Hi, we've got a homeware brand that wants an entry-level robot vacuum and mop under its own name, for people in small flats with hard floors. We'd have it made under contract, 100,000 a year. The maker is a plastics moulder that buys in motors and electronics and assembles by hand with screwdrivers. They want tools that simply open and close, with moving cores only where nothing else works.

It has to get under furniture that leaves 90 mm and between chair legs 340 mm apart, and weigh under 2 kg dry. The box will say 15.5 W and 1.15 hours a charge. It charges from a normal USB-C supply, 5 V at 1 A, overnight at the latest, and there's no dock. People start it by hand or from a phone over Bluetooth. It should drive at 0.2 m/s or better, pull at least 2,700 Pa with the inlet blocked, and take 200 ml of dirt before it needs emptying. Payload is 100 g of water and 50 g of dust. The mop should stay damp for the whole run, and a parked robot mustn't leave a puddle.

Homes are rough on these. It must cross a 5 mm door strip, stop at stairs, and survive a 100 N kick on the front. A wheel caught in a rug fringe can put 0.3 N m on its drive without breaking anything. When it's open for emptying, a child's finger (5.6 mm probe) mustn't reach the suction fan.

## Design

**What the brief fixes first**

Loaded with water and dust the robot is about 1.88 kg, or 18.5 N. At 15.5 W for 1.15 h it needs 17.8 Wh. One 3,000 mAh cell at 3.7 V stores 11.1 Wh, too little, so I take two 18650 cells in series: 7.4 × 3.0 = 22.2 Wh, of which a fifth is spare for ageing.

**Finding its way under a 90 mm sofa**

A laser turret maps well but adds about 20 mm. That leaves 70 mm for the body, and the hood over a 65 mm wheel already reaches 69 mm before any deck or lid. So the top stays flat, and the robot steers by a bumper, three infrared obstacle sensors and wheel counts. The body is 300 mm across and 78 mm high.

Battery, main board and brush drives lie ahead of the axle and load the front caster. The dust box stands in the middle, with the fan under its rear shelf and tank and pump to either side of that. A dust drawer at the rear would need the fan's place, so the box lifts out through a lid instead.

**Wheels that stay on the floor**

Fixed wheels lose grip when the caster or a brush hub rides up a strip. Each gear case is therefore the wheel's arm and swings 17 degrees, a 15 mm drop. A tension spring pulls with 6.8 N, 39 mm above the pivot. The tyre is 49 mm behind it, so it is pressed down with 6.8 × 39 / 49 = 5.4 N.

Three 12:48 stages give 64:1, and a 4,500 rpm motor turns the wheel at 70 rpm, or 0.24 m/s. I allow a drag of a third of the weight: 3.1 N a wheel × 0.0325 m = 0.10 N m, against 0.11 rated. At the 0.3 N m stall the last mesh carries 0.3 / 0.0144 = 21 N. With a form factor of 0.3, its teeth see 21 / (5.5 × 0.6 × 0.3) = 21 MPa, which acetal bears. The axle runs in two bronze bushes; the outer one takes about 30 N from weight and gears.

**Lifting dirt without a roller**

A driven roller does better on carpet. Its tunnel, say 36 × 80 mm and reaching 25 mm up into the dust box, would take 72 ml from the dirt chamber's 230 and miss the 200 ml. Hard floors don't need it. Two side brushes turn at 150 rpm (6,000 / 40) and sweep to within 29 mm of the centre line, inside the 80 mm inlet. Their rated 0.03 N m overcomes 0.5 N of drag at the tips; the real drag has to be measured.

The inlet narrows to 8 × 66 mm, where 3.7 l/s moves at 7 m/s. A 60 mm impeller at 22,000 rpm has a tip speed of 69 m/s and should give 0.55 × 1.2 × 69² = 3,100 Pa with the inlet shut. At an estimated loss of 560 Pa, the open path takes 560 × 0.0037 = 2.1 W of air power from a 9 W motor. A silicone flap closes the chimney when the fan stops. Bars with gaps under 5 mm guard the fan's eye while the box is out.

**A damp cloth and a dry parking spot**

A gravity-fed wick would be simplest, but it keeps dripping when the robot stands. A peristaltic pump pinches its tube shut. The tank holds about 108 ml, of which some 5 ml lie below its outlet. The other 103 ml over 86 minutes, the run of a new pack, make 1.2 ml/min, so the 3 ml/min pump runs in pulses two fifths of the time. A channel in the mop plate feeds six spouts that touch the cloth. Water spilt at the filler falls through a pipe in the tank to the same channel.

Plate and cloth rise at 25 degrees in front, so the cloth's leading corner meets a door strip 6.8 mm up. The brush hubs are cones and the caster has skids beside it, for the same reason.

**Feeling walls, kicks and stairs**

The bumper slides 4 mm on two screwed sleeves and can swing about either, so a knock on one flank also counts. After 1.3 mm a flag cuts a light beam. Only 2.7 mm then remains, 11 ms at full speed, so a rib lands on the chassis rather than loading the switch. If that rib took the whole 100 N, its end would see about 100 / (1.9 × 2.2) = 24 MPa.

Three sensors look down near the front edge. The front one is 30 mm ahead of the trailing caster's contact, which gives 0.13 s to stop.

**Tools that open and close**

At this volume nearly every plastic piece is injection moulded. ABS serves for shells and cases, acetal for gears, PP for brush hubs and infrared-passing PC for the windows. The tyres are TPE moulded over the wheels. Top shell and bumper are 2.8 mm thick and the chassis 3 mm, and most drawn faces have 0.6 or 1 degree of draft.

Vents, hook windows and openings would normally call for moving cores. I let the mould's halves meet there on faces that lean 3 degrees. Moving cores remain for the bumper's windows, the dust box cover's loops, cross holes and the tank's hose bore. Gear cases and covers are symmetric about the gear line and fit both sides, and one compound gear serves all eight places in wheels and brushes.

**Power, leads and charging**

The pack feeds the main board through a 3 A fuse; 15.5 W is 2.1 A. A boost charger turns 5 V 1 A into 8.4 V at 0.47 A, so a charge takes at least 3.0 / 0.47 = 6.4 hours. Eighteen leads plug into the main board. The three four-pole ones use different connector series, so they can't be swapped. Leads to obstacle sensors and keys hang in loops, and the top shell lifts 100 mm with them connected.

**Building it and getting back in**

Caster, inlet and brush drives go into the chassis, then finished wheel modules under their housings. Tank with pump, charger board, fan, bumper strip and main board drop in from above. The top shell closes with six screws from below, and the bumper is screwed to its strip. The battery has its own screwed hatch, each brush one screw, and the mop plate holds by magnets. Motors, pump, pack, sensors, filter and fasteners are bought.

**Check against the brief**

- Under 90 mm: met, 78.2 mm over the keys, or 78.5 mm at the top of their play. Between legs 340 mm apart: met, 300 mm.
- Under 2 kg dry: met, 1,735 g.
- 15.5 W: to be tested. With the wheels climbing, wheels 3.3, brushes 2.2, pump 0.7, sensors 0.3 and an allowed 0.5 W for controller and Bluetooth make 7.0 W. The fan's full 9 W would bring that to 16 W, so the controller slows it to 8.5 W when the wheel counts lag behind their drive: 7.0 + 8.5 = 15.5 W. This costs about 4% of the suction on the climb.
- 1.15 h: to be tested. Cells of 2,400 mAh would give 17.8 / 15.5 = 1.15 h when new, with nothing spare for ageing. With the 3,000 mAh cells, 7.4 × 3.0 × 0.8 = 17.8 Wh remain when a fifth is lost.
- USB-C charging overnight: 6.4 hours, plus the slow finish; to be tested.
- Start by hand or phone: two keys are there. The boards are drawn bare, so the Bluetooth module and the USB-C socket aren't in the model yet; the software is to be tested.
- 0.2 m/s: 0.24 at 7.4 V. Motor speed falls with the voltage, to about 0.2 m/s at 6.2 V, so the end of a charge is to be tested. Below that it is too slow: the controller must end the run there, or the wheel motors need a faster winding.
- 2,700 Pa: 3,100 calculated, to be tested.
- 200 ml of dirt: met, 230 ml up to the chimney's mouth. The 50 g fit in that if the dust weighs at least 0.22 g/ml.
- 100 g of water: met, about 103 ml above the tank's outlet. With its outer walls 4 mm further from the rim the tank would hold 98 ml, and only 93 of them would reach the pump.
- Damp for the whole run, no puddle: to be tested. A new pack runs for 7.4 × 3.0 / 15.5 = 1.43 h, so the tank's usable 103 ml are spread over 86 minutes, at 1.2 ml/min. What is spilt in filling also reaches the cloth, so how much that holds before it drips must be measured.
- 5 mm strip: the shapes allow it; grip is to be tested.
- Stairs: to be tested. No sensor looks down behind, so it may reverse only over floor it has just crossed.
- 100 N kick: to be tested. More than 70 mm off-centre, outside the sleeves, the bumper swings and the rib doesn't land, so the near sleeve and its post take at least the whole load; their strength must still be worked out.
- 0.3 N m at a wheel: to be tested. The teeth bear it by calculation; the knurled press fits and the gear pins' seats are unproven.
- Finger probe: met by the gaps, under 5 mm against 5.6 mm. There is no switch that stops the fan when the lid opens.
- Assembly by hand with screwdrivers: missed in part. Tank and impeller are welded ultrasonically, the inlet flap is heat-staked, the brushes' tufts are held by wire staples, and gears, pins and bushes are pressed on or in. The buyer has to say whether the maker has the tools for this; if not, these joints must be redesigned.

Two trade-offs remain. The bristles end 3 mm inside the body's widest point, so a strip beside a long wall stays unswept. Without a map, coverage depends on time rather than on a plan.

design.py (build123d, millimetres) builds the pieces and their assembly, and ends with product, the parts list, where each made piece names the folder of its shop programs. Its other words: bodies: what moves as one, the first standing still; joins: how the copies of a body hold; joints: a tree, each at 0 in the pose drawn; stops: copies that meet at the end of a range; couples: gears, screws, belts and cables; rolls: how it runs on the floor; springs: their two ends; cables: drawn only; order: each copy with the way it comes from, and how far; show: about six seconds of the product at work; along: threaded on before the wire is fixed; limbs: a latch, tab or flap that bends as part of its piece; yearly: how many are made in a year; spec: the ratings, loads, sizes and flows of such a product; drives: what moves each axis; tools: tool points with their payload. Part 1 of 4:

FILE: design.py
"""Round robot vacuum and mop. It drives toward -x; its left side is -y, and left copies come first."""

import functools
from itertools import pairwise
from math import acos, asin, atan2, cos, degrees, hypot, pi, radians, sin, sqrt, tan

from build123d import *


LEFT, RIGHT = SIDES = (-1, 1)
ADD, CUT, KEEP = Mode.ADD, Mode.SUBTRACT, Mode.INTERSECT
DRAFT, RIB_DRAFT, LAND = 1, 0.6, 3  # a press seat is parallel over its land only
SHUT_OFF = 3  # the lean of edges along which a mould's halves shut on each other
THICK_COVE, COVE, THIN_COVE = 1.4, 1, 0.8  # inside corners of walls of 2.8, of 2, and of thinner walls and ribs

# Skin
BODY_R, HEIGHT = 149.5, 78
DISC_R = 119  # lid and fascia together
RING_R, RING_Z = 124.5, 77.5  # inner edge of the raised ring
EDGE_R, EDGE_Z, EDGE_BLEND, CROWN = 149, 69, 1.2, 1  # its outer edge, the blend there, and its rise between the two
SPLIT_Z, DECK_Z = 31, 74  # where the top shell meets the chassis, and its deck under the lid
SEAM_X, SEAM = -64, 1.5  # between fascia and lid
GAP_X, GAP, GAP_SLANT = 4.5, 10, 27  # between rear ring and bumper
NOSE_R, SHOULDER_R, SHOULDER_Z = 141, 123, 67.5  # the body behind the bumper
BEVEL_ANGLE = 38  # finger bevel behind the lid
LID_GRIP = (3, 2)  # along it the lid's edge is undercut, so deep and so high
SKIN, FASCIA_T, LID_T = 2.8, 2, 3.5
PANEL_Z, LID_Z = HEIGHT - FASCIA_T, HEIGHT - LID_T
WINDOW_L, WINDOW_H, WINDOW_Z, WINDOW_ANGLES, PANE_T = 60, 17, 55.5, (-70, 0, 70), 1.2
STRIP_R, STRIP_Z, STRIP_TOP = 150, 28, 34
OPEN_X, OPEN_Z, RELIEF_X, RELIEF_Y, RELIEF_TOE = -15, 61, (-18, -2), 143.5, 15  # the shell's opening behind the bumper, and the relief inside its ends
KEY_X, OVAL, KEY_OVAL, KEY_BRIDGE = -89.5, (11.2, 26), (8, 22.8), 10

# Screws: (boss, pilot, clearance hole) for 2.9 and 2.2 tapping screws
BIG, SMALL = (6, 2.3, 3.2), (4.6, 1.7, 2.4)
WELD_RIDGE = (0.8, 0.4)  # energy director of an ultrasonic weld: width and height

# Chassis
BELLY_R, BELLY_Z, FLOOR_Z = 133, 10, 13
TOWER_D, TOWER_Z = 9.6, 48
TOWERS = [(x, s * y) for x, y in ((-124, 42), (-5, 66), (116, 62)) for s in SIDES]
BAY_X, BAY, BAY_Z = -62, (39, 90), 33
BAY_NOTCH = (1.5, 8, 2)  # in the bay's mouth, for a fingernail and the vestige of the hatch's gate: deep, wide, high
PACK_SOCKET_AT, PACK_SOCKET, PACK_PLUG_Z = (-47.7, -38.9), (5, 8.4), 24
CLIPS_X, LEADS_Y, LEADS_Z = (-12, 10), 54, 40
HATCH_SCREWS, HATCH_SEAT = [(BAY_X, s * 39.5) for s in SIDES], 14.6
PACK_L, CELL_D, PACK_PAD = 67, 18.6, (30, 56)
INLET_X, INLET, THROAT, BAR_PITCH = -19, (16, 80), (8, 66), 26  # the mouth narrows, so that 3.7 l/s rise at 7 to 8 m/s
INLET_SCREWS, INLET_Z, LIP_X, LIP_L = [(INLET_X, s * 57) for s in SIDES], 5, -7, 84
SWITCH_AT, SWITCH_Z, SWITCH_PANEL = (22, 66), 15.5, 1.6
DROP_PLACES, DROP_SENSOR, DROP_Z = ((-57.5, 130), (0, 129), (57.5, 130)), (6, 14, 8), 14  # (angle from the front, radius)
DROP_EAR_Y, DROP_EAR_Z = 10.5, 5
EYE_R, EYE_EAR_R, EYE_Z = 134, 126.5, WINDOW_Z + 4  # obstacle sensors behind the windows

# Caster
CASTER_X, TRAIL, ROLLER_R, ROLLER_W = -105, 6, 11, 14
CASTER_WELL, FORK_Z, CASTER_ROOF, CASTER_TOP = 36, 23.8, 30, 40
KNURL, KNURL_HOLE = 0.2, 0.1  # over a pin's size: its knurl or grooves, and the hole that takes them
SKID_Y, SKID_Z, SKID_X = 20.5, 5, (-130, -116, -106, -96)  # skids beside the caster lift it on to a sill
CASTER_PIN_D, STEM_D, STEM_L, CLIP_Z = 3, 4, 18.5, CASTER_TOP + 0.2

# Gearing of wheels and brushes, measured from the motor's face
MODULE, SHIFT, BACKLASH = 0.6, 0.3, 0.12
PINION_TEETH, GEAR_TEETH, BRUSH_TEETH = 12, 48, 30
STAGE, BRUSH_STAGE = (MODULE * (PINION_TEETH + n) / 2 for n in (GEAR_TEETH, BRUSH_TEETH))
GEAR_W, PINION_W, OUTPUT_W, END_PLAY = 3, 6.5, 5.5, 0.25
CASE_FLOOR, CASE_R = 2, 17.4
PINION_Z, LAYERS = 2.4, (3, 6.7, 10.4)  # first gear, second gear, output gear
GEAR_PIN_D, GEAR_PIN_L, GEAR_PIN_Z, SHAFT_D, SHAFT_PROUD = 2, 18, 1, 2, 7.5
WHEEL_PIN_L, WHEEL_PIN_Z = GEAR_PIN_L + 2, GEAR_PIN_Z - 2  # the wheels' gear pins reach on into bosses behind the case's floor
PIN_PRESS, PIN_SLIP, LEAD_IN = GEAR_PIN_D - 0.03, GEAR_PIN_D + 0.05, 0.3  # a gear pin is pressed in at one end and slips in at the other
WHEEL_TRAIN = (3 * STAGE, 2 * STAGE, STAGE)  # motor, first gear, second gear, from the output's axis
BRUSH_TRAIN = (BRUSH_STAGE + 2 * STAGE, BRUSH_STAGE + STAGE, BRUSH_STAGE)
MOTOR_D, WHEEL_MOTOR_L, BRUSH_MOTOR_L, MOTOR_HOLE_DEPTH = 24.4, 31, 12.5, 4
WHEEL_MOTOR_HOLES, BRUSH_MOTOR_HOLES = ([(0, s * pitch / 2) for s in SIDES] for pitch in (17, 16))

# Wheel modules
WHEEL_R, WHEEL_W, TRACK, RIM_R = 32.5, 16, 230, 28.5
CASE_Y, CASE_H, COVER_T, ARM_TILT = 86, 17, 1.8, 12
WHEEL_Z = TRACK / 2 - WHEEL_W / 2 - CASE_Y
AXLE_D, AXLE_L, AXLE_Z, BUSH_BORE, BUSH_D, BUSH_L = 3.95, 32, 1.4, 4, 7, 4
COLLAR_D, GEAR_SEAT_D, WHEEL_SEAT_D = 5.4, 4.2, 3.5  # the wheel's knurl, 3.7 across, passes through the bush
RIM_KEYS = 6
EYE_U, EYE_V, EYE_D, PIVOT_D, PIVOT_L = 46, 20, 9, 4, 40  # the arm's two eyes: pivot below, spring above
COVER_SCREWS = [(9, -16.5), (9, 16.5), (68, 0)]
STOP_D, STOP_L = 9, 4  # the wheel drops 15 mm
TILT_C, TILT_S = cos(radians(ARM_TILT)), sin(radians(ARM_TILT))
PIVOT_X, PIVOT_Z = -EYE_U * TILT_C - EYE_V * TILT_S, WHEEL_R + EYE_U * TILT_S - EYE_V * TILT_C
HOOK_X, HOOK_Z = -EYE_U * TILT_C + EYE_V * TILT_S, WHEEL_R + EYE_U * TILT_S + EYE_V * TILT_C
ARM_L = hypot(EYE_U, EYE_V)
ARM_SWING = degrees(atan2(WHEEL_R - PIVOT_Z, -PIVOT_X) + asin((PIVOT_Z - FLOOR_Z - STOP_D / 2) / ARM_L))
PIVOT_Y, CAP_Y = 81, 114
CAP_SPAN = (CASE_Y + CASE_H + COVER_T + 1.4, PIVOT_Y + PIVOT_L + 1.8)
HOOD_WALL, HOOD_ROOF = 2, WHEEL_R + COVER_SCREWS[1][0] * TILT_S + COVER_SCREWS[1][1] * TILT_C + SMALL[0] / 2
HOOD_SCREWS = [(PIVOT_X - 7.5, CAP_Y), (PIVOT_X + 7.5, CAP_Y), (30.5, 92)]
ANCHOR_X, ANCHOR_D, ANCHOR_L, HOOK_L, SPRING_Y = 17, 3, 10, 20, 82.6  # the spring hangs in the grooves of two pins
GROOVE_AT, GROOVE = 2.2, (0.65, 1.6)  # from the pin's end; diameter as a share of the pin's, and width
WHEEL_SPRING_D, WHEEL_SPRING_WIRE = 5.5, 0.6
SPRING_ENDS = (HOOK_X - GROOVE[0] * PIVOT_D / 2, ANCHOR_X + GROOVE[0] * ANCHOR_D / 2)  # its hooks bear on the far sides of the necks
WHEEL_SPRING_L = SPRING_ENDS[1] - SPRING_ENDS[0]

# Side brushes
BRUSH_X, BRUSH_Y, BRUSH_R, TUFTS = -77, 88, 59, 6
BRUSH_TURN, BRUSH_CASE_Z = 30, 31
BRUSH_WAIST = BRUSH_STAGE + STAGE / 2
BRUSH_EARS = [(BRUSH_WAIST, s * 21.5) for s in SIDES]
SPINDLE_D, SQUARE, SQUARE_Z, BRUSH_WEB = 7.9, 5, 6.2, 1.5
SPINDLE_BUSH, SPINDLE_BUSH_TOP = (10, 8, 8), BRUSH_CASE_Z - LAYERS[2] - BRUSH_WEB - 0.1  # the bush reaches up into the gear, past its mesh
SPINDLE_BOSS_TOP = BRUSH_CASE_Z - LAYERS[2] - OUTPUT_W - 0.3
HUB_Z, HUB_TOP, HUB_FLAT_R, HUB_R, HUB_EDGE_Z = 3.2, 9.6, 8, 17, 8.2  # its underside is a cone of 29 degrees, which rides up an edge
TUFT_R, TUFT_Z, TUFT_D, TUFT_DEPTH, TUFT_DROOP = 10, 5.9, 2, 4.5, 16  # free, the bristles reach 8 mm under the floor
TUFT_HOLE = TUFT_D - 0.1

# Bumper's guides, springs and switches
TRAVEL, TAB_Z, TAB_T, TAB_W, TAB_ANGLE = 4, 33.2, 2, 13, 28
SLEEVE_X, SLEEVE_Y, SLEEVE_D, SLOT_PLAY = -113.3, 70, 5.4, (0.5, 1)  # a side's play: at rest, and pushed in
YAW = degrees(TRAVEL / 2 / SLEEVE_Y)  # a knock on one flank swings it about the far sleeve
FLANGE_END_X, FLANGE_END_R, REST_ANGLES = -32, 145.3, (-65, 65)  # the strip's ends keep clear of the shell's cheeks; two tongues carry them
BUMPER_SCREW_R, BUMPER_SCREW_ANGLES = 143.2, (-50, -25, 25, 50)
PADDLE_X, PADDLE_Y, BUMPER_SPRING_Z = -129, 28, 30
BUMPER_SPRING_D, BUMPER_SPRING_WIRE, BUMPER_SPRING_L = 6, 0.4, 15
FORK, FORK_PEGS, FORK_GAP = (12.8, 6.5, 5.8), 6.5, 6.8  # slotted optical switch: its back, its pegs' holes, its slot
FORK_ROOT, FORK_BEAM, FORK_TIP = 1.5, 6, 8.5  # from those holes: the slot's floor, the beam, the tips
FORK_HOOK = (1, 3.2, 0.55)  # thickness, width at the root, barb
TRIP, FLAG_T, FLAG_L, FLAG_Z = 1.3, 1.6, 6.2, 32  # a tab's flag cuts the beam after 1.3 of the 4 mm, and never touches the switch
FLAG_X, FLAG_Y = TRAVEL / 2 * sin(radians(BRUSH_TURN)), FORK_BEAM + TRIP * cos(radians(BRUSH_TURN))  # its tip at rest

# Lid's hinge and magnets, keys' switches
HINGE_X, HINGE_Z, HINGE_Y, HINGE_D, HINGE_CHAMFER, LID_SWING = -76, 72.3, 71, 4, 0.8, 100
NECK_W, NECK_T, NECK_R, NECK_RIBS, NECK_RIB, NOSE_REACH, NOSE_T = 30, 2.8, 20, 6, 2.7, 22.3, 4
HINGE_PIN, TRAY_Z, GUSSET_Z, GUSSET_END = NECK_W / 2 + 3, 65, 68.8, 62  # sized for 31 N at the open lid's edge
MAGNETS, MAGNET_D, MAGNET_H = [(90, s * 60) for s in SIDES], 8, 2
MAGNET_SEAT = MAGNET_D + 0.1
LID_PADS = [(x, s * 38) for x in (-26, 88) for s in SIDES]
FASCIA_SCREWS, FASCIA_SEAT = [(-94, -64), (-109, 0), (-94, 64)], 69.3
KEY_Y, KEY_TRAVEL, KEY_STEM, TACT_H = 12.5, 0.3, 3.5, 5
KEY_PLAY, KEY_FLANGE_Z, KEY_STOP = 0.3, 74.3, 0.7  # a key rides on its switch, clear of the fascia above and of the deck below

# Dust box: 335 ml gross; it is emptied when the dirt reaches the chimney's mouth, at 230 ml
BOX_FRONT, BOX_BACK, BOX_END, BOX_Y, BOX_WALL, BOX_CORNERS = -39.5, 41, 107, 48, 2, (10, 20)
BOX_Z, SHELF_Z, BOX_TOP, CHIMNEY_Z = 15, 47, 68, 54
CATCH_Z, CATCH_W, CATCH_PLAY, TONGUE_Z, COVER_LIP = 57, 14, 0.15, 60, 0.8
THUMB_REACH, THUMB_Z, WELL_LEAD_IN, GUIDE_Y = 7, 49.5, 1.3, 25  # the rear loop's tab; chamfers and ribs that lead the box to its seat
FLAP_POSTS, FLAP_T, FLAP_PEG_D, FLAP_HEAD = [(INLET_X - THROAT[0] / 2 - 5.3, s * 22) for s in SIDES], 0.5, 2.4, (4.4, 1)
FILTER_X, FILTER, FILTER_Z, PLEATS = 78, (46, 68, 9), 53.5, 19
LUG_Y, LUG_Z, LUG_W, FILTER_HOOK = FILTER[1] / 2 + 3, 58, 8, (1.2, 5.2, 0.6)  # two hooks snap over lugs of the filter's frame: thickness, width at the root, barb
HANDLE_X, HANDLE_Y, HANDLE_L, HANDLE_H, HANDLE_ARM, HANDLE_BAR = 28, 38, 42, 4, 6, 11
HANDLE_PIN_D, HANDLE_PIN_L, HANDLE_EAR = 2, 8, 3
HANDLE_Z = BOX_TOP + BOX_WALL + HANDLE_H / 2
GASKET_T, GASKET_GAP, GASKET_W = 3, 2, 3  # the gaskets' foam is squeezed by a third, and then presses with 8 kPa
BOX_RIM, FOAM_RING = BOX_TOP - GASKET_GAP, (41, 41 - 2 * GASKET_W, GASKET_T)  # a ring on the fan, and one round the filler

# Fan, measured from the face of its motor
FAN_X, FAN_Z, SCROLL_R, SCROLL_H, FAN_COVER_T = 85, 29.5, 35, 13.9, 1.6
FAN_SHAFT_D, FAN_SHAFT_PROUD, FAN_HUB_Z = 3, 10.5, -1.4
IMPELLER_R, IMPELLER_Z, BACK_PLATE, BLADE_H, BLADE_COVE, BLADES, EYE_BORE = 30, 4.3, 1.3, 6, 0.6, 9, 27.4
IMPELLER_TOP = IMPELLER_Z + BACK_PLATE + BLADE_H
FAN_MOTOR_D, FAN_MOTOR_L, FAN_MOTOR_HOLES = 28, 14, [(0, s * 9.5) for s in SIDES]
FAN_EARS, FAN_SCREWS = [(0, -42.5), (4, 51.5)], [(25, -25), (-25.5, -25.5), (-26, 31.5), (44, 44.5)]
VENT_Y, VENTS, VENT_PITCH, VENT_W = 24.5, 6, 6, 4.5  # the exhaust's slots; as many on the left let out the air that cools the motor
FAN_GUARD_Z, GUARD_BARS, GUARD_PITCH, GUARD_W = (1.4, 3.3), 4, 6.4, 1.8  # its gaps of 4.6 stop a child's finger, 5.6

TANK = [(44, -54), (44, -108), (80, -108), (104, -84), (104, -54)]  # 108 ml, of which 103 lie above the outlet
TANK_Z, TANK_TOP, TANK_WALL, TANK_EARS = 19.5, DECK_Z - SKIN - GASKET_GAP, 2, [(39, -66), (109, -73)]
FILLER_AT, FILLER_D, FILLER_Z, TANK_VENT = (68, -76), 12, 72.2, (96, -75)
HOSE_D, HOSE_BORE, HOSE_Z, HOSE_BEND, SPIGOT_D, SPIGOT_BORE, SPIGOT_L, BARB = 5, 3, 24.5, 7, 3.4, 1.4, 5, 0.24
NOZZLE_X, SUCTION_X, PUMP_Y, PUMP_EAR = 54, 64, 60, 15.5
PUMP_X, PUMP_SEAT = (NOZZLE_X + SUCTION_X) / 2, 20
DRAIN_AT, DRAIN_D = (NOZZLE_X, FILLER_AT[1]), 4.6  # what runs over at the filler falls through the tank into the mop's channel
MOP_X, MOP_R, MOP_Z, MOP_RAMP, TAPE_T = 36, 126, 3.5, 25, 0.8  # plate and cloth rise at the front, over a door strip of 6.4
MOP_POSTS, MOP_POST_DS, MOP_POST_Z = [(80, s * 84) for s in SIDES], (14, 11), 13.8  # unlike posts: the plate goes on one way only
DRIP_HOLES, DRIP_D = [(NOZZLE_X, 30 * k - 75) for k in range(6)], 2.5
MOP_MAGNETS_Z = (MOP_POST_Z, MOP_POST_Z - MAGNET_H)  # in the chassis, in the post

# Boards
BOARD_T = 1.6
MAIN_AT, MAIN_BOARD = (-81, 0, 47), (62, 96)
MAIN_HOLES = [(x, s * y) for x, y in ((-25, 26), (25, 40)) for s in SIDES]
KEYS_AT, KEY_BOARD, KEY_HOLES = (KEY_X, 0, 63.4), (24, 52), [(0, s * 22) for s in SIDES]
USB_ANGLE, USB_R, USB_Z, USB_BOARD, USB_HOLES = 116, 131, 31.4, (28, 32), [(-4, s * 12.5) for s in SIDES]
KEY_SOCKET, USB_SOCKET, HEAVY = (5, 0), (-10, 0), ("battery", "switch")  # heavy leads have thicker cores
JST = {"XH": (2.5, 8), "PH": (2, 8), "ZH": (1.5, 5.6)}  # each series' pitch, and its height with the plug in
SOCKETS = {  # the main board's JST sockets: place on the board, and poles
    "left eye": (-25, -43.5, 3), "left drop": (-15, -43.5, 3), "left brush": (-6, -43.5, 2), "left bump": (2, -43.5, 3), "left wheel": (13, -43.5, 5),
    "right eye": (-25, 43.5, 3), "right drop": (-15, 43.5, 3), "right brush": (-6, 43.5, 2), "right bump": (2, 43.5, 3), "right wheel": (13, 43.5, 5),
    "front eye": (-26.5, -16, 3), "front drop": (-26.5, 16, 3),
    "battery": (26, -28, 3), "keys": (26, -15.5, 4), "switch": (26, -3.5, 2), "fan": (26, 8, 4), "pump": (26, 18.5, 2), "charger": (26, 28.5, 4),
}
# The three four-pole leads are of three series, so that none goes into another's socket
SERIES = dict.fromkeys(SOCKETS, "PH") | dict.fromkeys((*HEAVY, "fan"), "XH") | {"keys": "ZH"}


# ---------------------------------------------------------------- sketches and features


def disc(d):
    with BuildSketch() as sketch:
        Circle(d / 2)
    return sketch.sketch


def panel(x0, x1, y0, y1, r=0):
    """A rectangle between those limits, with corners of radius r."""
    with BuildSketch() as sketch:
        with Locations(((x0 + x1) / 2, (y0 + y1) / 2)):
            Rectangle(abs(x1 - x0), abs(y1 - y0))
        if r:
            fillet(sketch.vertices(), r)
    return sketch.sketch


def centred(length, width, r=0):
    return panel(-length / 2, length / 2, -width / 2, width / 2, r)


def figure(*points, r=0):
    with BuildSketch() as sketch:
        Polygon(*points, align=None)
        if r:
            fillet(sketch.vertices(), r)
    return sketch.sketch


def segment(r, x, side):
    """What lies of a circle behind (side 1) or ahead of (-1) a chord at x."""
    with BuildSketch() as sketch:
        Circle(r)
        add(panel(x, side * 2 * r, -2 * r, 2 * r), mode=KEEP)
    return sketch.sketch


def lobes(*circles):
    """The outline that a belt takes round a row of circles (x, r)."""
    runs = []
    for (x0, r0), (x1, r1) in pairwise(circles):
        a = acos((r0 - r1) / (x1 - x0))
        runs.append(((x0 + r0 * cos(a), r0 * sin(a)), (x1 + r1 * cos(a), r1 * sin(a))))
    with BuildSketch() as sketch:
        with BuildLine():
            for run in runs:
                Line(*run)
            for before, after, (_, r) in zip(runs, runs[1:], circles[1:]):
                RadiusArc(before[1], after[0], r)
            mirror(about=Plane.XZ)
            for (x, y), tip in ((runs[0][0], circles[0][0] - circles[0][1]), (runs[-1][1], sum(circles[-1]))):
                ThreePointArc((x, y), (tip, 0), (x, -y))
        make_face()
    return sketch.sketch


def upright(outline, z0, z1, draft=DRAFT):
    """An outline at height z0, carried up or down to z1. It leans in by the draft on its way, or out if that is negative."""
    solid = Solid.extrude(outline.face().moved(Pos(0, 0, z0)), (0, 0, z1 - z0))
    sides = [face for face in solid.faces() if abs(face.normal_at().Z) < 0.5]
    return solid.draft(sides, Plane((0, 0, z0), z_dir=(0, 0, z1 - z0)), draft) if draft else solid


def pad(outline, z0, z1, draft=DRAFT, mode=ADD):
    add(upright(outline, z0, z1, draft), mode=mode)


def pocket(outline, z0, z1, draft=DRAFT):
    pad(outline, z0, z1, draft, CUT)


def rounded(solid, z, r):
    """That solid with its edges at height z rounded; cut from a piece, it leaves a coved floor."""
    return solid.fillet(r, solid.edges().filter_by_position(Axis.Z, z - 0.01, z + 0.01))


def basin(outline, z0, z1, r, draft=DRAFT):
    """A pocket from z0 whose floor at z1 meets its walls in a cove of radius r."""
    add(rounded(upright(outline, z0, z1, draft), z1, r), mode=CUT)


def coved(solid, z, r):
    """That wall, rib or post with a cove of radius r round its foot, where it stands or hangs on a face at height z."""
    centre = solid.center()
    floor = Solid.make_cylinder(2 * BODY_R, 5, Plane((centre.X, centre.Y, z), z_dir=(0, 0, z - centre.Z)))
    both = floor.fuse(solid)
    foot = [edge for edge in both.edges().filter_by_position(Axis.Z, z - 0.01, z + 0.01) if edge.length < 4 * BODY_R]
    return both.fillet(r, foot).cut(floor)


def post(d, z0, z1, draft=RIB_DRAFT):
    """A round post from z0 to its tip at z1, where it is d across."""
    pad(disc(d), z1, z0, -draft)


def bore(d, z0, z1, draft=0):
    pocket(disc(d), z0, z1, draft)


def pilot(screw, z0, z1):
    """The hole for a tapping screw that enters at z0."""
    bore(screw[1] + 0.1, z0, z1, RIB_DRAFT)


def boss(screw, z0, z1, depth):
    """A screw boss from z0 to its tip at z1, with its pilot hole."""
    post(screw[0], z0, z1)
    pilot(screw, z1, z1 + depth * (1 if z0 > z1 else -1))


def seat(d, z0, z1, draft=RIB_DRAFT, land=LAND):
    """A press seat that leads in from its mouth at z0 to a parallel land, which ends at z1."""
    start = z1 + land * (1 if z0 > z1 else -1)
    bore(d, start, z1)
    bore(d, start, z0, -draft)


def lead_in(d, z, way):
    """A chamfer at the mouth of a hole that opens upward (way 1) or downward (-1) at z."""
    turned((0, z - way * LEAD_IN), (d / 2, z - way * LEAD_IN), (d / 2 + LEAD_IN, z), (0, z), mode=CUT)


def turned(*points, mode=ADD, corner=None, r=0):
    """A section of (radius, height) points, revolved about z; the point of index corner is rounded with radius r."""
    with BuildSketch() as section:
        add(figure(*points))
        if r:
            fillet(section.vertices().sort_by_distance(points[corner])[0], r)
    with BuildPart() as body:
        revolve(Plane.XZ * section.sketch, Axis.Z)
    add(body.part, mode=mode)


def across(outline, y0, y1, mode=ADD):
    """An outline of (x, z) points, extruded from y0 to y1."""
    add(Solid.extrude((Plane.XZ.offset(-y0) * outline).face(), (0, y1 - y0, 0)), mode=mode)


def rod(d, start, end, mode=ADD):
    way = Vector(end) - Vector(start)
    add(Solid.make_cylinder(d / 2, way.length, Plane(start, z_dir=way)), mode=mode)


def weld_ring(r, z, way):
    """An energy director round the axis, on a face at z, pointing up (way 1) or down (-1)."""
    width, height = WELD_RIDGE
    with BuildPart() as ridge:
        turned((r - width / 2, z), (r + width / 2, z), (r + 0.1, z + way * height), (r - 0.1, z + way * height))
    return ridge.part


def barbed(d, length):
    """A spigot on z = 0, with a barb 2 mm from its tip."""
    r = d / 2
    with BuildPart() as peg:
        turned((0, 0), (r, 0), (r, length - 2), (r + BARB, length - 2), (r - 0.1, length), (0, length))
    return peg.part


def around(angle, r=0, z=0):
    """A place on the rim, angle degrees to the right of straight ahead; its x points outward."""
    return Rot(0, 0, 180 - angle) * Pos(r, 0, z)


def drop_frame(angle, r):
    """A drop sensor in its pocket; its ear points ahead."""
    return around(angle, r, DROP_Z) * Rot(0, 0, 180 * (angle < 0))


def wheel_frame(side):
    """A wheel's gear case: x from the axle to the motor, z outward."""
    return Plane((0, side * CASE_Y, WHEEL_R), x_dir=(-TILT_C, 0, TILT_S), z_dir=(0, side, 0)).location


def brush_frame(side):
    """A brush's gear case: x from the spindle to the motor, z downward."""
    turn = radians(BRUSH_TURN)
    return Plane((BRUSH_X, side * BRUSH_Y, BRUSH_CASE_Z), x_dir=(-sin(turn), -side * cos(turn), 0), z_dir=(0, 0, -1)).location


def fork_frame(side):
    """A bumper switch on its brush case: x along its beam, y out of its slot."""
    turn, at = radians(BRUSH_TURN), (brush_frame(side) * Pos(BRUSH_WAIST, 0, -FORK[2] / 2)).position
    return Plane(at, x_dir=(-sin(turn), -side * cos(turn), 0), z_dir=(0, 0, -side)).location


def plan(place, *points):
    """Where points of that place lie, seen from above."""
    return [tuple((place * Pos(*point)).position)[:2] for point in points]


# ---------------------------------------------------------------- skin


def half(way, z0, z1, inset=0):
    """All that lies behind (way 1) or ahead of (-1) the two slanted gaps."""
    slope = tan(radians(GAP_SLANT))
    x = GAP_X - GAP * (way < 0) + way * inset * hypot(1, slope)
    inner, outer = (x - 40 * slope, EDGE_R - 40), (x + 20 * slope, EDGE_R + 20)
    corners = [inner, outer, (way * 2 * BODY_R, outer[1])]
    return upright(figure(*corners, *[(x, -y) for x, y in corners[::-1]]), z0, z1)


def ring(z0, z1, wall=0):
    """The drum from z0 up, with the crowned ring that rises from height z1; with a wall, the room inside it."""
    foot = BODY_R - wall - (BODY_R - EDGE_R) * (z0 - SPLIT_Z) / (EDGE_Z - SPLIT_Z)
    with BuildPart() as drum:
        with BuildSketch(Plane.XZ) as section:
            with BuildLine():
                inner, outer = (RING_R + wall, RING_Z - 1.25 * wall), (EDGE_R - wall, EDGE_Z - 0.7 * wall)
                Polyline(outer, (foot, z0), (0, z0), (0, z1), (RING_R + wall - 0.1, z1), inner)
                SagittaArc(inner, outer, CROWN)
            make_face()
            fillet(section.vertices().sort_by_distance(outer)[0], THICK_COVE if wall else EDGE_BLEND)
        revolve()
    return drum.part


@functools.cache
def shell_skin(wall=0):
    """The top shell's outer body; with a wall, the room inside it."""
    with BuildPart() as skin:
        add(ring(SPLIT_Z - wall, DECK_Z - wall, wall))
        add(half(1, SPLIT_Z - wall, HEIGHT, wall), mode=KEEP)
        turned((0, SPLIT_Z - wall), (NOSE_R - wall, SPLIT_Z - wall), (NOSE_R - wall - 0.6, SHOULDER_Z - 0.7 * wall),
               (SHOULDER_R - 0.2 * wall, DECK_Z - wall), (0, DECK_Z - wall), corner=2, r=wall and THICK_COVE)
    return skin.part


@functools.cache
def bumper_skin():
    with BuildPart() as skin:
        add(ring(STRIP_TOP, DECK_Z + 0.4))
        add(half(-1, STRIP_TOP, HEIGHT), mode=KEEP)
    return skin.part


def window_way(angle):
    """The axis along which a window's opening is drawn: straight ahead, or square to the side."""
    return around(90 * round(angle / 90))


def window_opening(angle, margin=0):
    skew = radians(angle - 90 * round(angle / 90))
    with BuildSketch() as slot:
        with Locations((-sin(skew) * (EDGE_R ** 2 - WINDOW_L ** 2 / 4) ** 0.5, WINDOW_Z)):
            SlotOverall(WINDOW_L * cos(skew) + 4 * margin, WINDOW_H + 2 * margin)
    return Solid.extrude((Plane.YZ.offset(BODY_R - 30) * slot.sketch).face(), (60, 0, 0)).moved(window_way(angle))


def box_outline(end, grow=0):
    """The dust box seen from above, back to x = end."""
    with BuildSketch() as sketch:
        add(panel(BOX_FRONT - grow, end + grow, -BOX_Y - grow, BOX_Y + grow))
        fillet(sketch.vertices().group_by(Axis.X)[-1], (BOX_CORNERS[1] if end == BOX_END else 6) + grow)
        fillet(sketch.vertices().group_by(Axis.X)[0], BOX_CORNERS[0] + grow)
    return sketch.sketch


def vent_slots():
    """The exhaust slots and the USB opening, which are open to the wall's lower edge."""
    slot = upright(panel(136, BODY_R + 2, -VENT_W / 2, VENT_W / 2), SPLIT_Z, FAN_Z + SCROLL_H, SHUT_OFF)
    slots = [slot.moved(Pos(0, s * VENT_Y + (k - (VENTS - 1) / 2) * VENT_PITCH)) for s in SIDES for k in range(VENTS)]
    return [*slots, upright(centred(10, 13.4), SPLIT_Z, SPLIT_Z + 7.2, SHUT_OFF).moved(around(USB_ANGLE, BODY_R))]  # USB-C plug's overmould 12.35 x 6.5


def front_opening():
    return upright(panel(-BODY_R, OPEN_X, -BODY_R, BODY_R), SPLIT_Z, OPEN_Z, SHUT_OFF)


def bumper_notches():
    return [upright(centred(13, 14), OPEN_Z, DECK_Z, -SHUT_OFF).moved(around(angle, NOSE_R + 1.5)) for angle in BUMPER_SCREW_ANGLES]


def make_top_shell():
    under, well = DECK_Z - SKIN, SHELF_Z + 0.5
    with BuildPart() as shell:
        add(shell_skin())
        add(shell_skin(SKIN), mode=CUT)
        bevel = figure((RING_R - 1, RING_Z - 3.2), (RING_R + 3, RING_Z + 0.8), (RING_R - 1, RING_Z + 0.8))
        revolve(Plane.XZ.rotated((0, 0, -BEVEL_ANGLE / 2)) * bevel, Axis.Z, BEVEL_ANGLE, mode=CUT)
        # Behind the bumper the wall is open, but for a cheek at each gap
        add(front_opening(), mode=CUT)
        add(bumper_notches(), mode=CUT)
        add(vent_slots(), mode=CUT)
        # Well of the dust box, and the way to the tank's filler
        ribs = [panel(x - 0.8, x + 0.8, -BODY_R, BODY_R) for x in (40, 107)] + [panel(BOX_END, BODY_R, y - 0.8, y + 0.8) for y in (-25, 25)]
        ribs, deck = [upright(rib, HEIGHT, under - 8, RIB_DRAFT) for rib in ribs], upright(disc(2 * (RING_R + SKIN - 0.2)), under, well, 0)
        add([rib & shell_skin(1.5) for rib in ribs])
        add([coved(rib, under, THIN_COVE) & deck for rib in ribs])
        for outline in (panel(BOX_FRONT - 6.6, BOX_END + 6.6, -BOX_Y - 4, BOX_Y + 4, 14.6), panel(BOX_END, BOX_END + THUMB_REACH + 4.1, -CATCH_W, CATCH_W, 4.6)):
            add(coved(upright(outline, under, well), under, THICK_COVE))
        pocket(panel(BOX_FRONT - 4, BOX_END + 4, -BOX_Y - 1.4, BOX_Y + 1.4, 12), DECK_Z, well)
        pocket(panel(BOX_END, BOX_END + THUMB_REACH + 1.5, 2.6 - CATCH_W, CATCH_W - 2.6, 2), DECK_Z, well)
        with BuildPart(mode=Mode.PRIVATE) as guide:
            foot = BOX_FRONT - COVER_LIP - 0.2
            pad(panel(BOX_FRONT - 5, foot, -0.9, 0.9), well, DECK_Z, RIB_DRAFT)
            across(figure((foot + 0.2, well), (BOX_FRONT - 4.4, DECK_Z), (foot + 0.2, DECK_Z)), -2, 2, CUT)
        with Locations(*[(0, s * GUIDE_Y) for s in SIDES]):
            add(guide.part)
        with Locations(FILLER_AT):
            bore(FOAM_RING[1] - 2, DECK_Z, under, DRAFT)
        # Under each hinge arm a tray, which carries the cradles of its pins and the edge that stops it
        slot, edge, end = NECK_W / 2 + 0.6, NECK_R - 0.1, GUSSET_END + 9
        with BuildPart(mode=Mode.PRIVATE) as tray:
            block = upright(panel(-10, GUSSET_END + 4, -slot - 4.2, slot + 4.2, 2), under + 0.5, TRAY_Z, RIB_DRAFT)
            add([block, coved(block, under, THICK_COVE)])
            across(figure((NOSE_REACH + 1, TRAY_Z), (end, under + 1), (end, TRAY_Z - 1), (NOSE_REACH + 1, TRAY_Z - 1)), -NECK_W, NECK_W, CUT)
        with BuildPart(mode=Mode.PRIVATE) as hollow:
            pad(panel(-4.5, GUSSET_END + 4, -slot, slot, 1.2), DECK_Z, TRAY_Z, RIB_DRAFT)
            across(figure((-9, GUSSET_Z - 0.4), (edge + 0.5, GUSSET_Z - 0.4), (GUSSET_END + 3, DECK_Z), (end, DECK_Z), (end, TRAY_Z - 1),
                          (-9, TRAY_Z - 1)), -NECK_W, NECK_W, CUT)
        with Locations(*[(HINGE_X, s * HINGE_Y) for s in SIDES]):
            add(tray.part)
            add(hollow.part, mode=CUT)
            pocket(panel(-7.6, edge, 0.15 - slot, slot - 0.15, 1.4), TRAY_Z, under, RIB_DRAFT)
            across(Pos(0, HINGE_Z + 0.1) * Rot(0, 0, 90) * lobes((0, HINGE_D / 2 + 0.1), (5, HINGE_D / 2 + 0.2)), -HINGE_PIN - 0.3, HINGE_PIN + 0.3,
                   CUT)
        with Locations(*MAGNETS):
            post(MAGNET_D + 3, under, under - 1.4)
            bore(MAGNET_SEAT, DECK_Z, DECK_Z - MAGNET_H)
        # Cups for the fascia's bosses, guides for the keys
        with Locations(*FASCIA_SCREWS):
            post(8, under, FASCIA_SEAT - 1.8)
            bore(SMALL[0] + 0.6, DECK_Z, FASCIA_SEAT, RIB_DRAFT)
            bore(SMALL[2], FASCIA_SEAT, FASCIA_SEAT - 2)
        with Locations((KEY_X, 0)):
            pocket(centred(2 * OVAL[0], 2 * OVAL[1], 5), DECK_Z, KEY_FLANGE_Z - KEY_STOP)
        with Locations(*[(KEY_X, s * KEY_Y) for s in SIDES]):
            bore(KEY_STEM + 0.4, DECK_Z, under)
        # Bosses for key board, obstacle sensors and the screws from below
        with Locations(*plan(Pos(*KEYS_AT), *KEY_HOLES)):
            boss(SMALL, under, KEYS_AT[2] + BOARD_T, 6.5)
        with Locations(*[around(angle, EYE_EAR_R) for angle in WINDOW_ANGLES]):
            boss(SMALL, under - 0.3, EYE_Z, 10)
        for places, root in ((TOWERS[:2], 69.6), (TOWERS[2:4], under), (TOWERS[4:], 74.2)):
            with Locations(*places):
                boss(BIG, root, TOWER_Z, min(root - TOWER_Z - 2, 21))
    return shell.part


def top_panel(x, way, z0):
    """One part of the top disc, beyond the seam at x."""
    with BuildPart() as plate:
        pad(segment(DISC_R, x, way), z0, HEIGHT)
        fillet(plate.edges().group_by(Axis.Z)[-1], 0.5)
    return plate.part


def nose(reach, depth=0):
    """A point of a hinge arm's nose. At the full swing it lies so far behind the pin, and so deep under the tray."""
    return tuple(Vector(reach, TRAY_Z - HINGE_Z - depth).rotate(Axis.Z, -LID_SWING))[:2]


def neck_blank():
    """The room that a hinge arm keeps within. The mould's halves shut in the planes of its sides."""
    return upright(panel(-NECK_R, GUSSET_END + 1, -NECK_W / 2, NECK_W / 2), LID_Z - HINGE_Z, -NOSE_REACH - 1, SHUT_OFF)


def swan_neck():
    """A hinge arm of the lid, about its pin: a curved web with ribs on its back. They run on under the lid, and their noses are the stop."""
    r, hub, top = SEAM_X + SEAM / 2 - HINGE_X, HINGE_D / 2, LID_Z - HINGE_Z
    heel, knee = nose(sqrt(NECK_R ** 2 - (TRAY_Z - HINGE_Z) ** 2)), (sqrt(NECK_R ** 2 - (GUSSET_Z - HINGE_Z) ** 2), GUSSET_Z - HINGE_Z)
    with BuildSketch() as whole:
        with BuildLine():
            Polyline((r, 0), (r, top), (GUSSET_END, top), (GUSSET_END, top - 0.3), knee)
            RadiusArc(knee, heel, NECK_R)
            Polyline(heel, nose(NOSE_REACH), nose(NOSE_REACH - 2, NOSE_T), (-hub, 0), (hub, 0), (hub + 0.15, 0.2 - r))
            RadiusArc((hub + 0.15, 0.2 - r), (r, 0), -r)
        make_face()
    with BuildSketch() as back:
        add(panel(-NECK_R, GUSSET_END + 1, -2 * NOSE_REACH, top))
        add(disc(2 * (r + NECK_T)) & panel(-hub - 0.3, NECK_R, -NECK_R, 0), mode=CUT)
        add(panel(-hub - 0.3, r + NECK_T, 0, top), mode=CUT)
    pitch = (NECK_W - NECK_RIB) / (NECK_RIBS - 1)
    with BuildPart() as gap:
        pad(centred(3 * GUSSET_END, pitch - NECK_RIB), top, -NOSE_REACH - 1, -0.5)
        across(back.sketch, -pitch, pitch, KEEP)
    with BuildPart() as neck:
        across(whole.sketch, -NECK_W, NECK_W)
        add(neck_blank(), mode=KEEP)
        with GridLocations(0, pitch, 1, NECK_RIBS - 1):
            add(gap.part, mode=CUT)
        tip = [(hub, HINGE_PIN - HINGE_CHAMFER), (hub - HINGE_CHAMFER, HINGE_PIN), (0, HINGE_PIN)]
        revolve(Rot(0, 90, 0) * figure(*tip, *[(x, -y) for x, y in tip[::-1]]), Axis.Y)
    return neck.part


def lid_grip():
    """The undercut of the lid's edge along the finger bevel."""
    depth, height = LID_GRIP
    section = figure((DISC_R - depth - 0.4, LID_Z), (DISC_R + 1, LID_Z), (DISC_R + 1, LID_Z + height), (DISC_R - depth, LID_Z + height))
    with BuildPart() as grip:
        revolve(Plane.XZ.rotated((0, 0, -BEVEL_ANGLE / 2)) * section, Axis.Z, BEVEL_ANGLE)
    return grip.part


def make_lid():
    neck = swan_neck()
    with BuildPart() as lid:
        add(top_panel(SEAM_X + SEAM / 2, 1, LID_Z))
        add(lid_grip(), mode=CUT)
        # Hinge arms, magnet seats and the pads that hold the dust box down on its gaskets
        with Locations(*[(HINGE_X, s * HINGE_Y, HINGE_Z) for s in SIDES]):
            add(neck)
        with Locations(*MAGNETS):
            bore(MAGNET_SEAT, LID_Z, LID_Z + MAGNET_H)
        with Locations(*LID_PADS):
            post(7, LID_Z, BOX_TOP + BOX_WALL)
            bore(4.4, BOX_TOP + BOX_WALL, LID_Z, RIB_DRAFT)
    return lid.part


def key_outline(grow=0):
    """The right key, about the middle of the oval."""
    with BuildSketch() as sketch:
        Ellipse(KEY_OVAL[0] + grow, KEY_OVAL[1] + grow)
        add(panel(-20, 20, KEY_BRIDGE / 2 - grow, 40), mode=KEEP)
        fillet(sketch.vertices().group_by(Axis.Y)[0], 0.8)
    return sketch.sketch


def make_fascia():
    with BuildPart() as fascia:
        add(top_panel(SEAM_X - SEAM / 2, -1, DECK_Z))
        pocket(segment(DISC_R - 1.5, SEAM_X - SEAM / 2 - 1.5, -1), DECK_Z, PANEL_Z)
        with BuildSketch(Plane.XY.offset(HEIGHT)):
            with Locations((KEY_X, 0)):
                Ellipse(OVAL[0] + 0.3, OVAL[1] + 0.3)
                Ellipse(OVAL[0] - 0.3, OVAL[1] - 0.3, mode=CUT)
        extrude(amount=-0.4, mode=CUT)
        with Locations(Pos(KEY_X, 0), Pos(KEY_X, 0) * Rot(0, 0, 180)):
            pocket(key_outline(0.2), HEIGHT, PANEL_Z, 0)
        # Ribs that keep the lid's pins down, ways for its arms, bosses
        with Locations(*[(HINGE_X, s * HINGE_Y + t * (HINGE_PIN - 1.6)) for s in SIDES for t in SIDES]):
            pad(centred(3.4, 1.4), PANEL_Z, HINGE_Z + HINGE_D / 2 + 0.15)
        with Locations(*[(SEAM_X, s * HINGE_Y) for s in SIDES]):
            pocket(centred(14, NECK_W + 1), DECK_Z, PANEL_Z + 0.9)
        with Locations(*FASCIA_SCREWS):
            boss(SMALL, PANEL_Z, FASCIA_SEAT, 6.5)
    return fascia.part


def make_key():
    flange, shoulder = KEY_FLANGE_Z, PANEL_Z - KEY_PLAY
    with BuildPart() as key:
        # The cap
        for grow, z0, z1, mode in ((0, shoulder, HEIGHT + 0.2, ADD), (1.2, flange, shoulder, ADD), (-1.4, flange, HEIGHT - 1.4, CUT)):
            loft([Pos(0, 0, z0) * key_outline(grow), Pos(0, 0, z1) * key_outline(grow - 0.05)], ruled=True, mode=mode)
        with Locations((0, KEY_Y)):
            post(KEY_STEM, HEIGHT - 1.4, KEYS_AT[2] + BOARD_T + TACT_H)
            bore(1.4, KEYS_AT[2] + BOARD_T + TACT_H, PANEL_Z, RIB_DRAFT)
    return key.part


def end_relief():
    """Inside both ends of the bumper the wall thins toward its foot, so that the edge where the mould parts leans."""
    corners = [(x, RELIEF_Y + (x - RELIEF_X[0]) * tan(radians(RELIEF_TOE))) for x in RELIEF_X]
    return upright(figure(*corners, *[(x, -y) for x, y in corners[::-1]]), EDGE_Z - SKIN, STRIP_TOP - 1, -SHUT_OFF)


def make_bumper():
    with BuildPart() as bumper:
        add(bumper_skin())
        add([ring(STRIP_TOP - 1, DECK_Z + 0.4, SKIN), end_relief()], mode=CUT)
        add([window_opening(angle) for angle in WINDOW_ANGLES], mode=CUT)
        with Locations(*[around(angle, BUMPER_SCREW_R) for angle in BUMPER_SCREW_ANGLES]):
            post(SMALL[0] - 0.1, EDGE_Z + 1, TAB_Z + TAB_T, 0.5)
            pad(panel(1.5, 4.5, -0.5, 0.5), TAB_Z + TAB_T + 1, EDGE_Z - 0.5, -0.5)
            pilot(SMALL, TAB_Z + TAB_T, TAB_Z + TAB_T + 12)
    return bumper.part


def make_window():
    """A dark pane that lies against the inside of the bumper's wall, about the robot's axis."""
    with BuildPart() as pane:
        add(ring(STRIP_TOP - 1, DECK_Z, SKIN))
        add(window_opening(180, 1.5), mode=KEEP)
        turned((0, SPLIT_Z), (BODY_R - SKIN - PANE_T, SPLIT_Z), (EDGE_R - SKIN - PANE_T, EDGE_Z), (0, EDGE_Z), mode=CUT)
    return pane.part


def make_bumper_strip():
    top = TAB_Z + TAB_T
    with BuildPart() as strip:
        turned((STRIP_R - 2.2, STRIP_Z), (STRIP_R - 0.6, STRIP_Z), (STRIP_R - 0.1, STRIP_Z + 0.8), (STRIP_R, TAB_Z), (STRIP_R - 0.2, STRIP_TOP),
               (BODY_R - SKIN - 0.15, STRIP_TOP), (BODY_R - SKIN - 0.25, top), (NOSE_R + 0.55, top), (NOSE_R + 0.5, TAB_Z), (BODY_R - 3.4, TAB_Z),
               (STRIP_R - 2.3, TAB_Z - 1.7))
        add(half(-1, TAB_Z, STRIP_Z).fuse(half(-1, TAB_Z, top)), mode=KEEP)
        across(figure((-20, STRIP_Z), (-9, STRIP_Z + 1.2), (-5, STRIP_Z + 3.6), (0, STRIP_Z + 3.6), (0, STRIP_Z - 1), (-20, STRIP_Z - 1)),
               -BODY_R - 2, BODY_R + 2, CUT)
        # Toward its ends the flange is cut back, and two tongues slide on the chassis's rim
        pocket(disc(2 * FLANGE_END_R) & panel(FLANGE_END_X, BODY_R, -BODY_R, BODY_R), TAB_Z, top, -DRAFT)
        with Locations(*[around(angle, NOSE_R) for angle in REST_ANGLES]):
            pad(panel(-3, 2, -5, 5, 1), TAB_Z, top)
        # Slotted tabs, each with a flag for its switch, and paddles for the springs
        for s in SIDES:
            sleeve = Vector(SLEEVE_X, s * SLEEVE_Y)
            tip, root = (Vector(p) for p in plan(fork_frame(s), *[(FLAG_X, FLAG_Y + y) for y in (0, FLAG_L)]))
            with Locations(Plane(sleeve, x_dir=root - sleeve, z_dir=(0, 0, 1))):
                pad(lobes((0, TAB_W / 2 - 1), ((root - sleeve).length, FLAG_T)), TAB_Z, top)
            with Locations(Plane(tip, x_dir=root - tip, z_dir=(0, 0, 1))):
                for z in (FLAG_Z, top):
                    pad(panel(0, FLAG_L, -FLAG_T / 2, FLAG_T / 2), TAB_Z, z)
            with Locations(around(s * TAB_ANGLE, NOSE_R)):  # the tab's root spreads along the flange
                pad(panel(-4, 2, -12, 12, 2.5), TAB_Z, top)
            with Locations(sleeve):
                pad(lobes((-7, TAB_W / 2 + 0.5), (0, TAB_W / 2)), TAB_Z, top)
                pocket(lobes((SLOT_PLAY[1] - TRAVEL, SLEEVE_D / 2 + SLOT_PLAY[1]), (-SLOT_PLAY[0], SLEEVE_D / 2 + SLOT_PLAY[0])), TAB_Z, top, 0)
        with Locations(*[(0, s * PADDLE_Y) for s in SIDES]):
            pad(panel(-142, PADDLE_X + 11, -5, 5, 1.5), TAB_Z, top)
            pad(panel(PADDLE_X - 2.4, PADDLE_X, -2, 2), BUMPER_SPRING_Z - 2.8, TAB_Z, -RIB_DRAFT)
        pad(panel(1 - STRIP_R, -NOSE_R - TRAVEL, -1, 1), TAB_Z + 0.5, STRIP_Z + 0.8)  # a knock lands this rib on the chassis
        with Locations(*[around(angle, BUMPER_SCREW_R) for angle in BUMPER_SCREW_ANGLES]):
            pad(panel(-3, 1, -3.5, 3.5, 1), TAB_Z, top)
            bore(SMALL[2], TAB_Z, top)
    return strip.part


def make_sleeve():
    with BuildPart() as sleeve:
        turned((BIG[2] / 2, 0), (SLEEVE_D / 2, 0), (SLEEVE_D / 2, TAB_T + 0.3), (5.5, TAB_T + 0.3), (5.5, TAB_T + 1.7), (BIG[2] / 2, TAB_T + 1.7))
    return sleeve.part


def spring_tube(d, wire, length):
    with BuildPart() as spring:
        pad(disc(d), 0, length, 0)
        bore(d - 2 * wire, 0, length)
    return spring.part


def make_bumper_spring():
    return spring_tube(BUMPER_SPRING_D, BUMPER_SPRING_WIRE, BUMPER_SPRING_L)


# ---------------------------------------------------------------- chassis and what closes it below


@functools.cache
def bowl(wall=0):
    """The chassis's outer body; with a wall, the room inside it."""
    z0, z1 = BELLY_Z + wall, SPLIT_Z + wall
    with BuildPart() as body:
        turned((0, z0), (BELLY_R - 0.2 * wall, z0), (BODY_R - 0.55 - wall, SPLIT_Z - 1.5 + 0.35 * wall), (BODY_R - 0.5 - wall, z1), (0, z1),
               corner=1, r=wall and THICK_COVE)
        add(half(1, z1, BELLY_Z, wall), mode=KEEP)
        turned((0, z0), (BELLY_R - 0.1 - 0.6 * wall, z0), (NOSE_R - 0.1 - wall, SPLIT_Z - 4 + 0.25 * wall), (NOSE_R - wall, z1), (0, z1),
               corner=1, r=wall and THIN_COVE)  # the brush cases stand close to it
    return body.part


def under_slope():
    """What lies outside the bowl's sloping wall: it trims the feet of posts that stand there."""
    with BuildPart() as outside:
        turned((BELLY_R - 1, BELLY_Z), (BODY_R, BELLY_Z), (BODY_R, BELLY_Z + 8), (BELLY_R - 1, BELLY_Z + 8))
        add(bowl(), mode=CUT)
    return outside.part


def hood_plans(side, inset=0):
    """A wheel housing seen from above: the arch over the wheel, and the low box over the gear case."""
    y0, y1 = TRACK / 2 - WHEEL_W / 2, TRACK / 2 + WHEEL_W / 2
    return (panel(-WHEEL_R - 4.5 + inset, WHEEL_R + 4.5 - inset, side * (y0 - 4 + inset), side * (y1 + 4 - inset), 4 - inset),
            panel(-14, 26 - inset, side * (CASE_Y - STOP_L - 3 + inset), side * (y0 + 2), 4 - inset))


def hood_mouth(side):
    """Where the gear case enters its housing."""
    return panel(-WHEEL_R - 10, -9.3, side * (CASE_Y - 10), side * (TRACK / 2 - WHEEL_W / 2 - 0.3))


def footed(outline, z0, z1, draft, r=COVE):
    """A wall or rib of the chassis, with its cove on the floor."""
    return coved(upright(outline, z0, z1, draft), FLOOR_Z, r)


def wheel_kerb(side):
    with BuildPart() as kerb:
        for outline in hood_plans(side):
            add(footed(outline, PIVOT_Z, FLOOR_Z - 1, -RIB_DRAFT))
        for outline in hood_plans(side, HOOD_WALL):
            pocket(outline, PIVOT_Z, FLOOR_Z - 1, RIB_DRAFT)
        pocket(hood_mouth(side), PIVOT_Z, FLOOR_Z - 1, RIB_DRAFT)
        # Cradles of the arm's pin: two outboard, one inboard
        ends = [(CASE_Y + CASE_H + COVER_T + 0.4, 3), (PIVOT_Y + PIVOT_L - 3, 5), (PIVOT_Y - 2, 6.6)]
        for y, length in ends:
            pad(panel(PIVOT_X - 3.8, PIVOT_X + 3.8, side * y, side * (y + length)), PIVOT_Z, FLOOR_Z - 1, -RIB_DRAFT)
        rod(PIVOT_D + 0.2, (PIVOT_X, side * (PIVOT_Y - 0.2), PIVOT_Z), (PIVOT_X, side * (PIVOT_Y + PIVOT_L + 0.2), PIVOT_Z), CUT)
    return kerb.part

def cradle_cores(side):
    """Hollows under the two wide cradles."""
    return [upright(panel(PIVOT_X - 1.9, PIVOT_X + 1.9, side * y, side * (y + length)), BELLY_Z, PIVOT_Z - 4.2, RIB_DRAFT)
            for y, length in ((PIVOT_Y + PIVOT_L - 1.5, 2), (PIVOT_Y - 0.2, 3))]
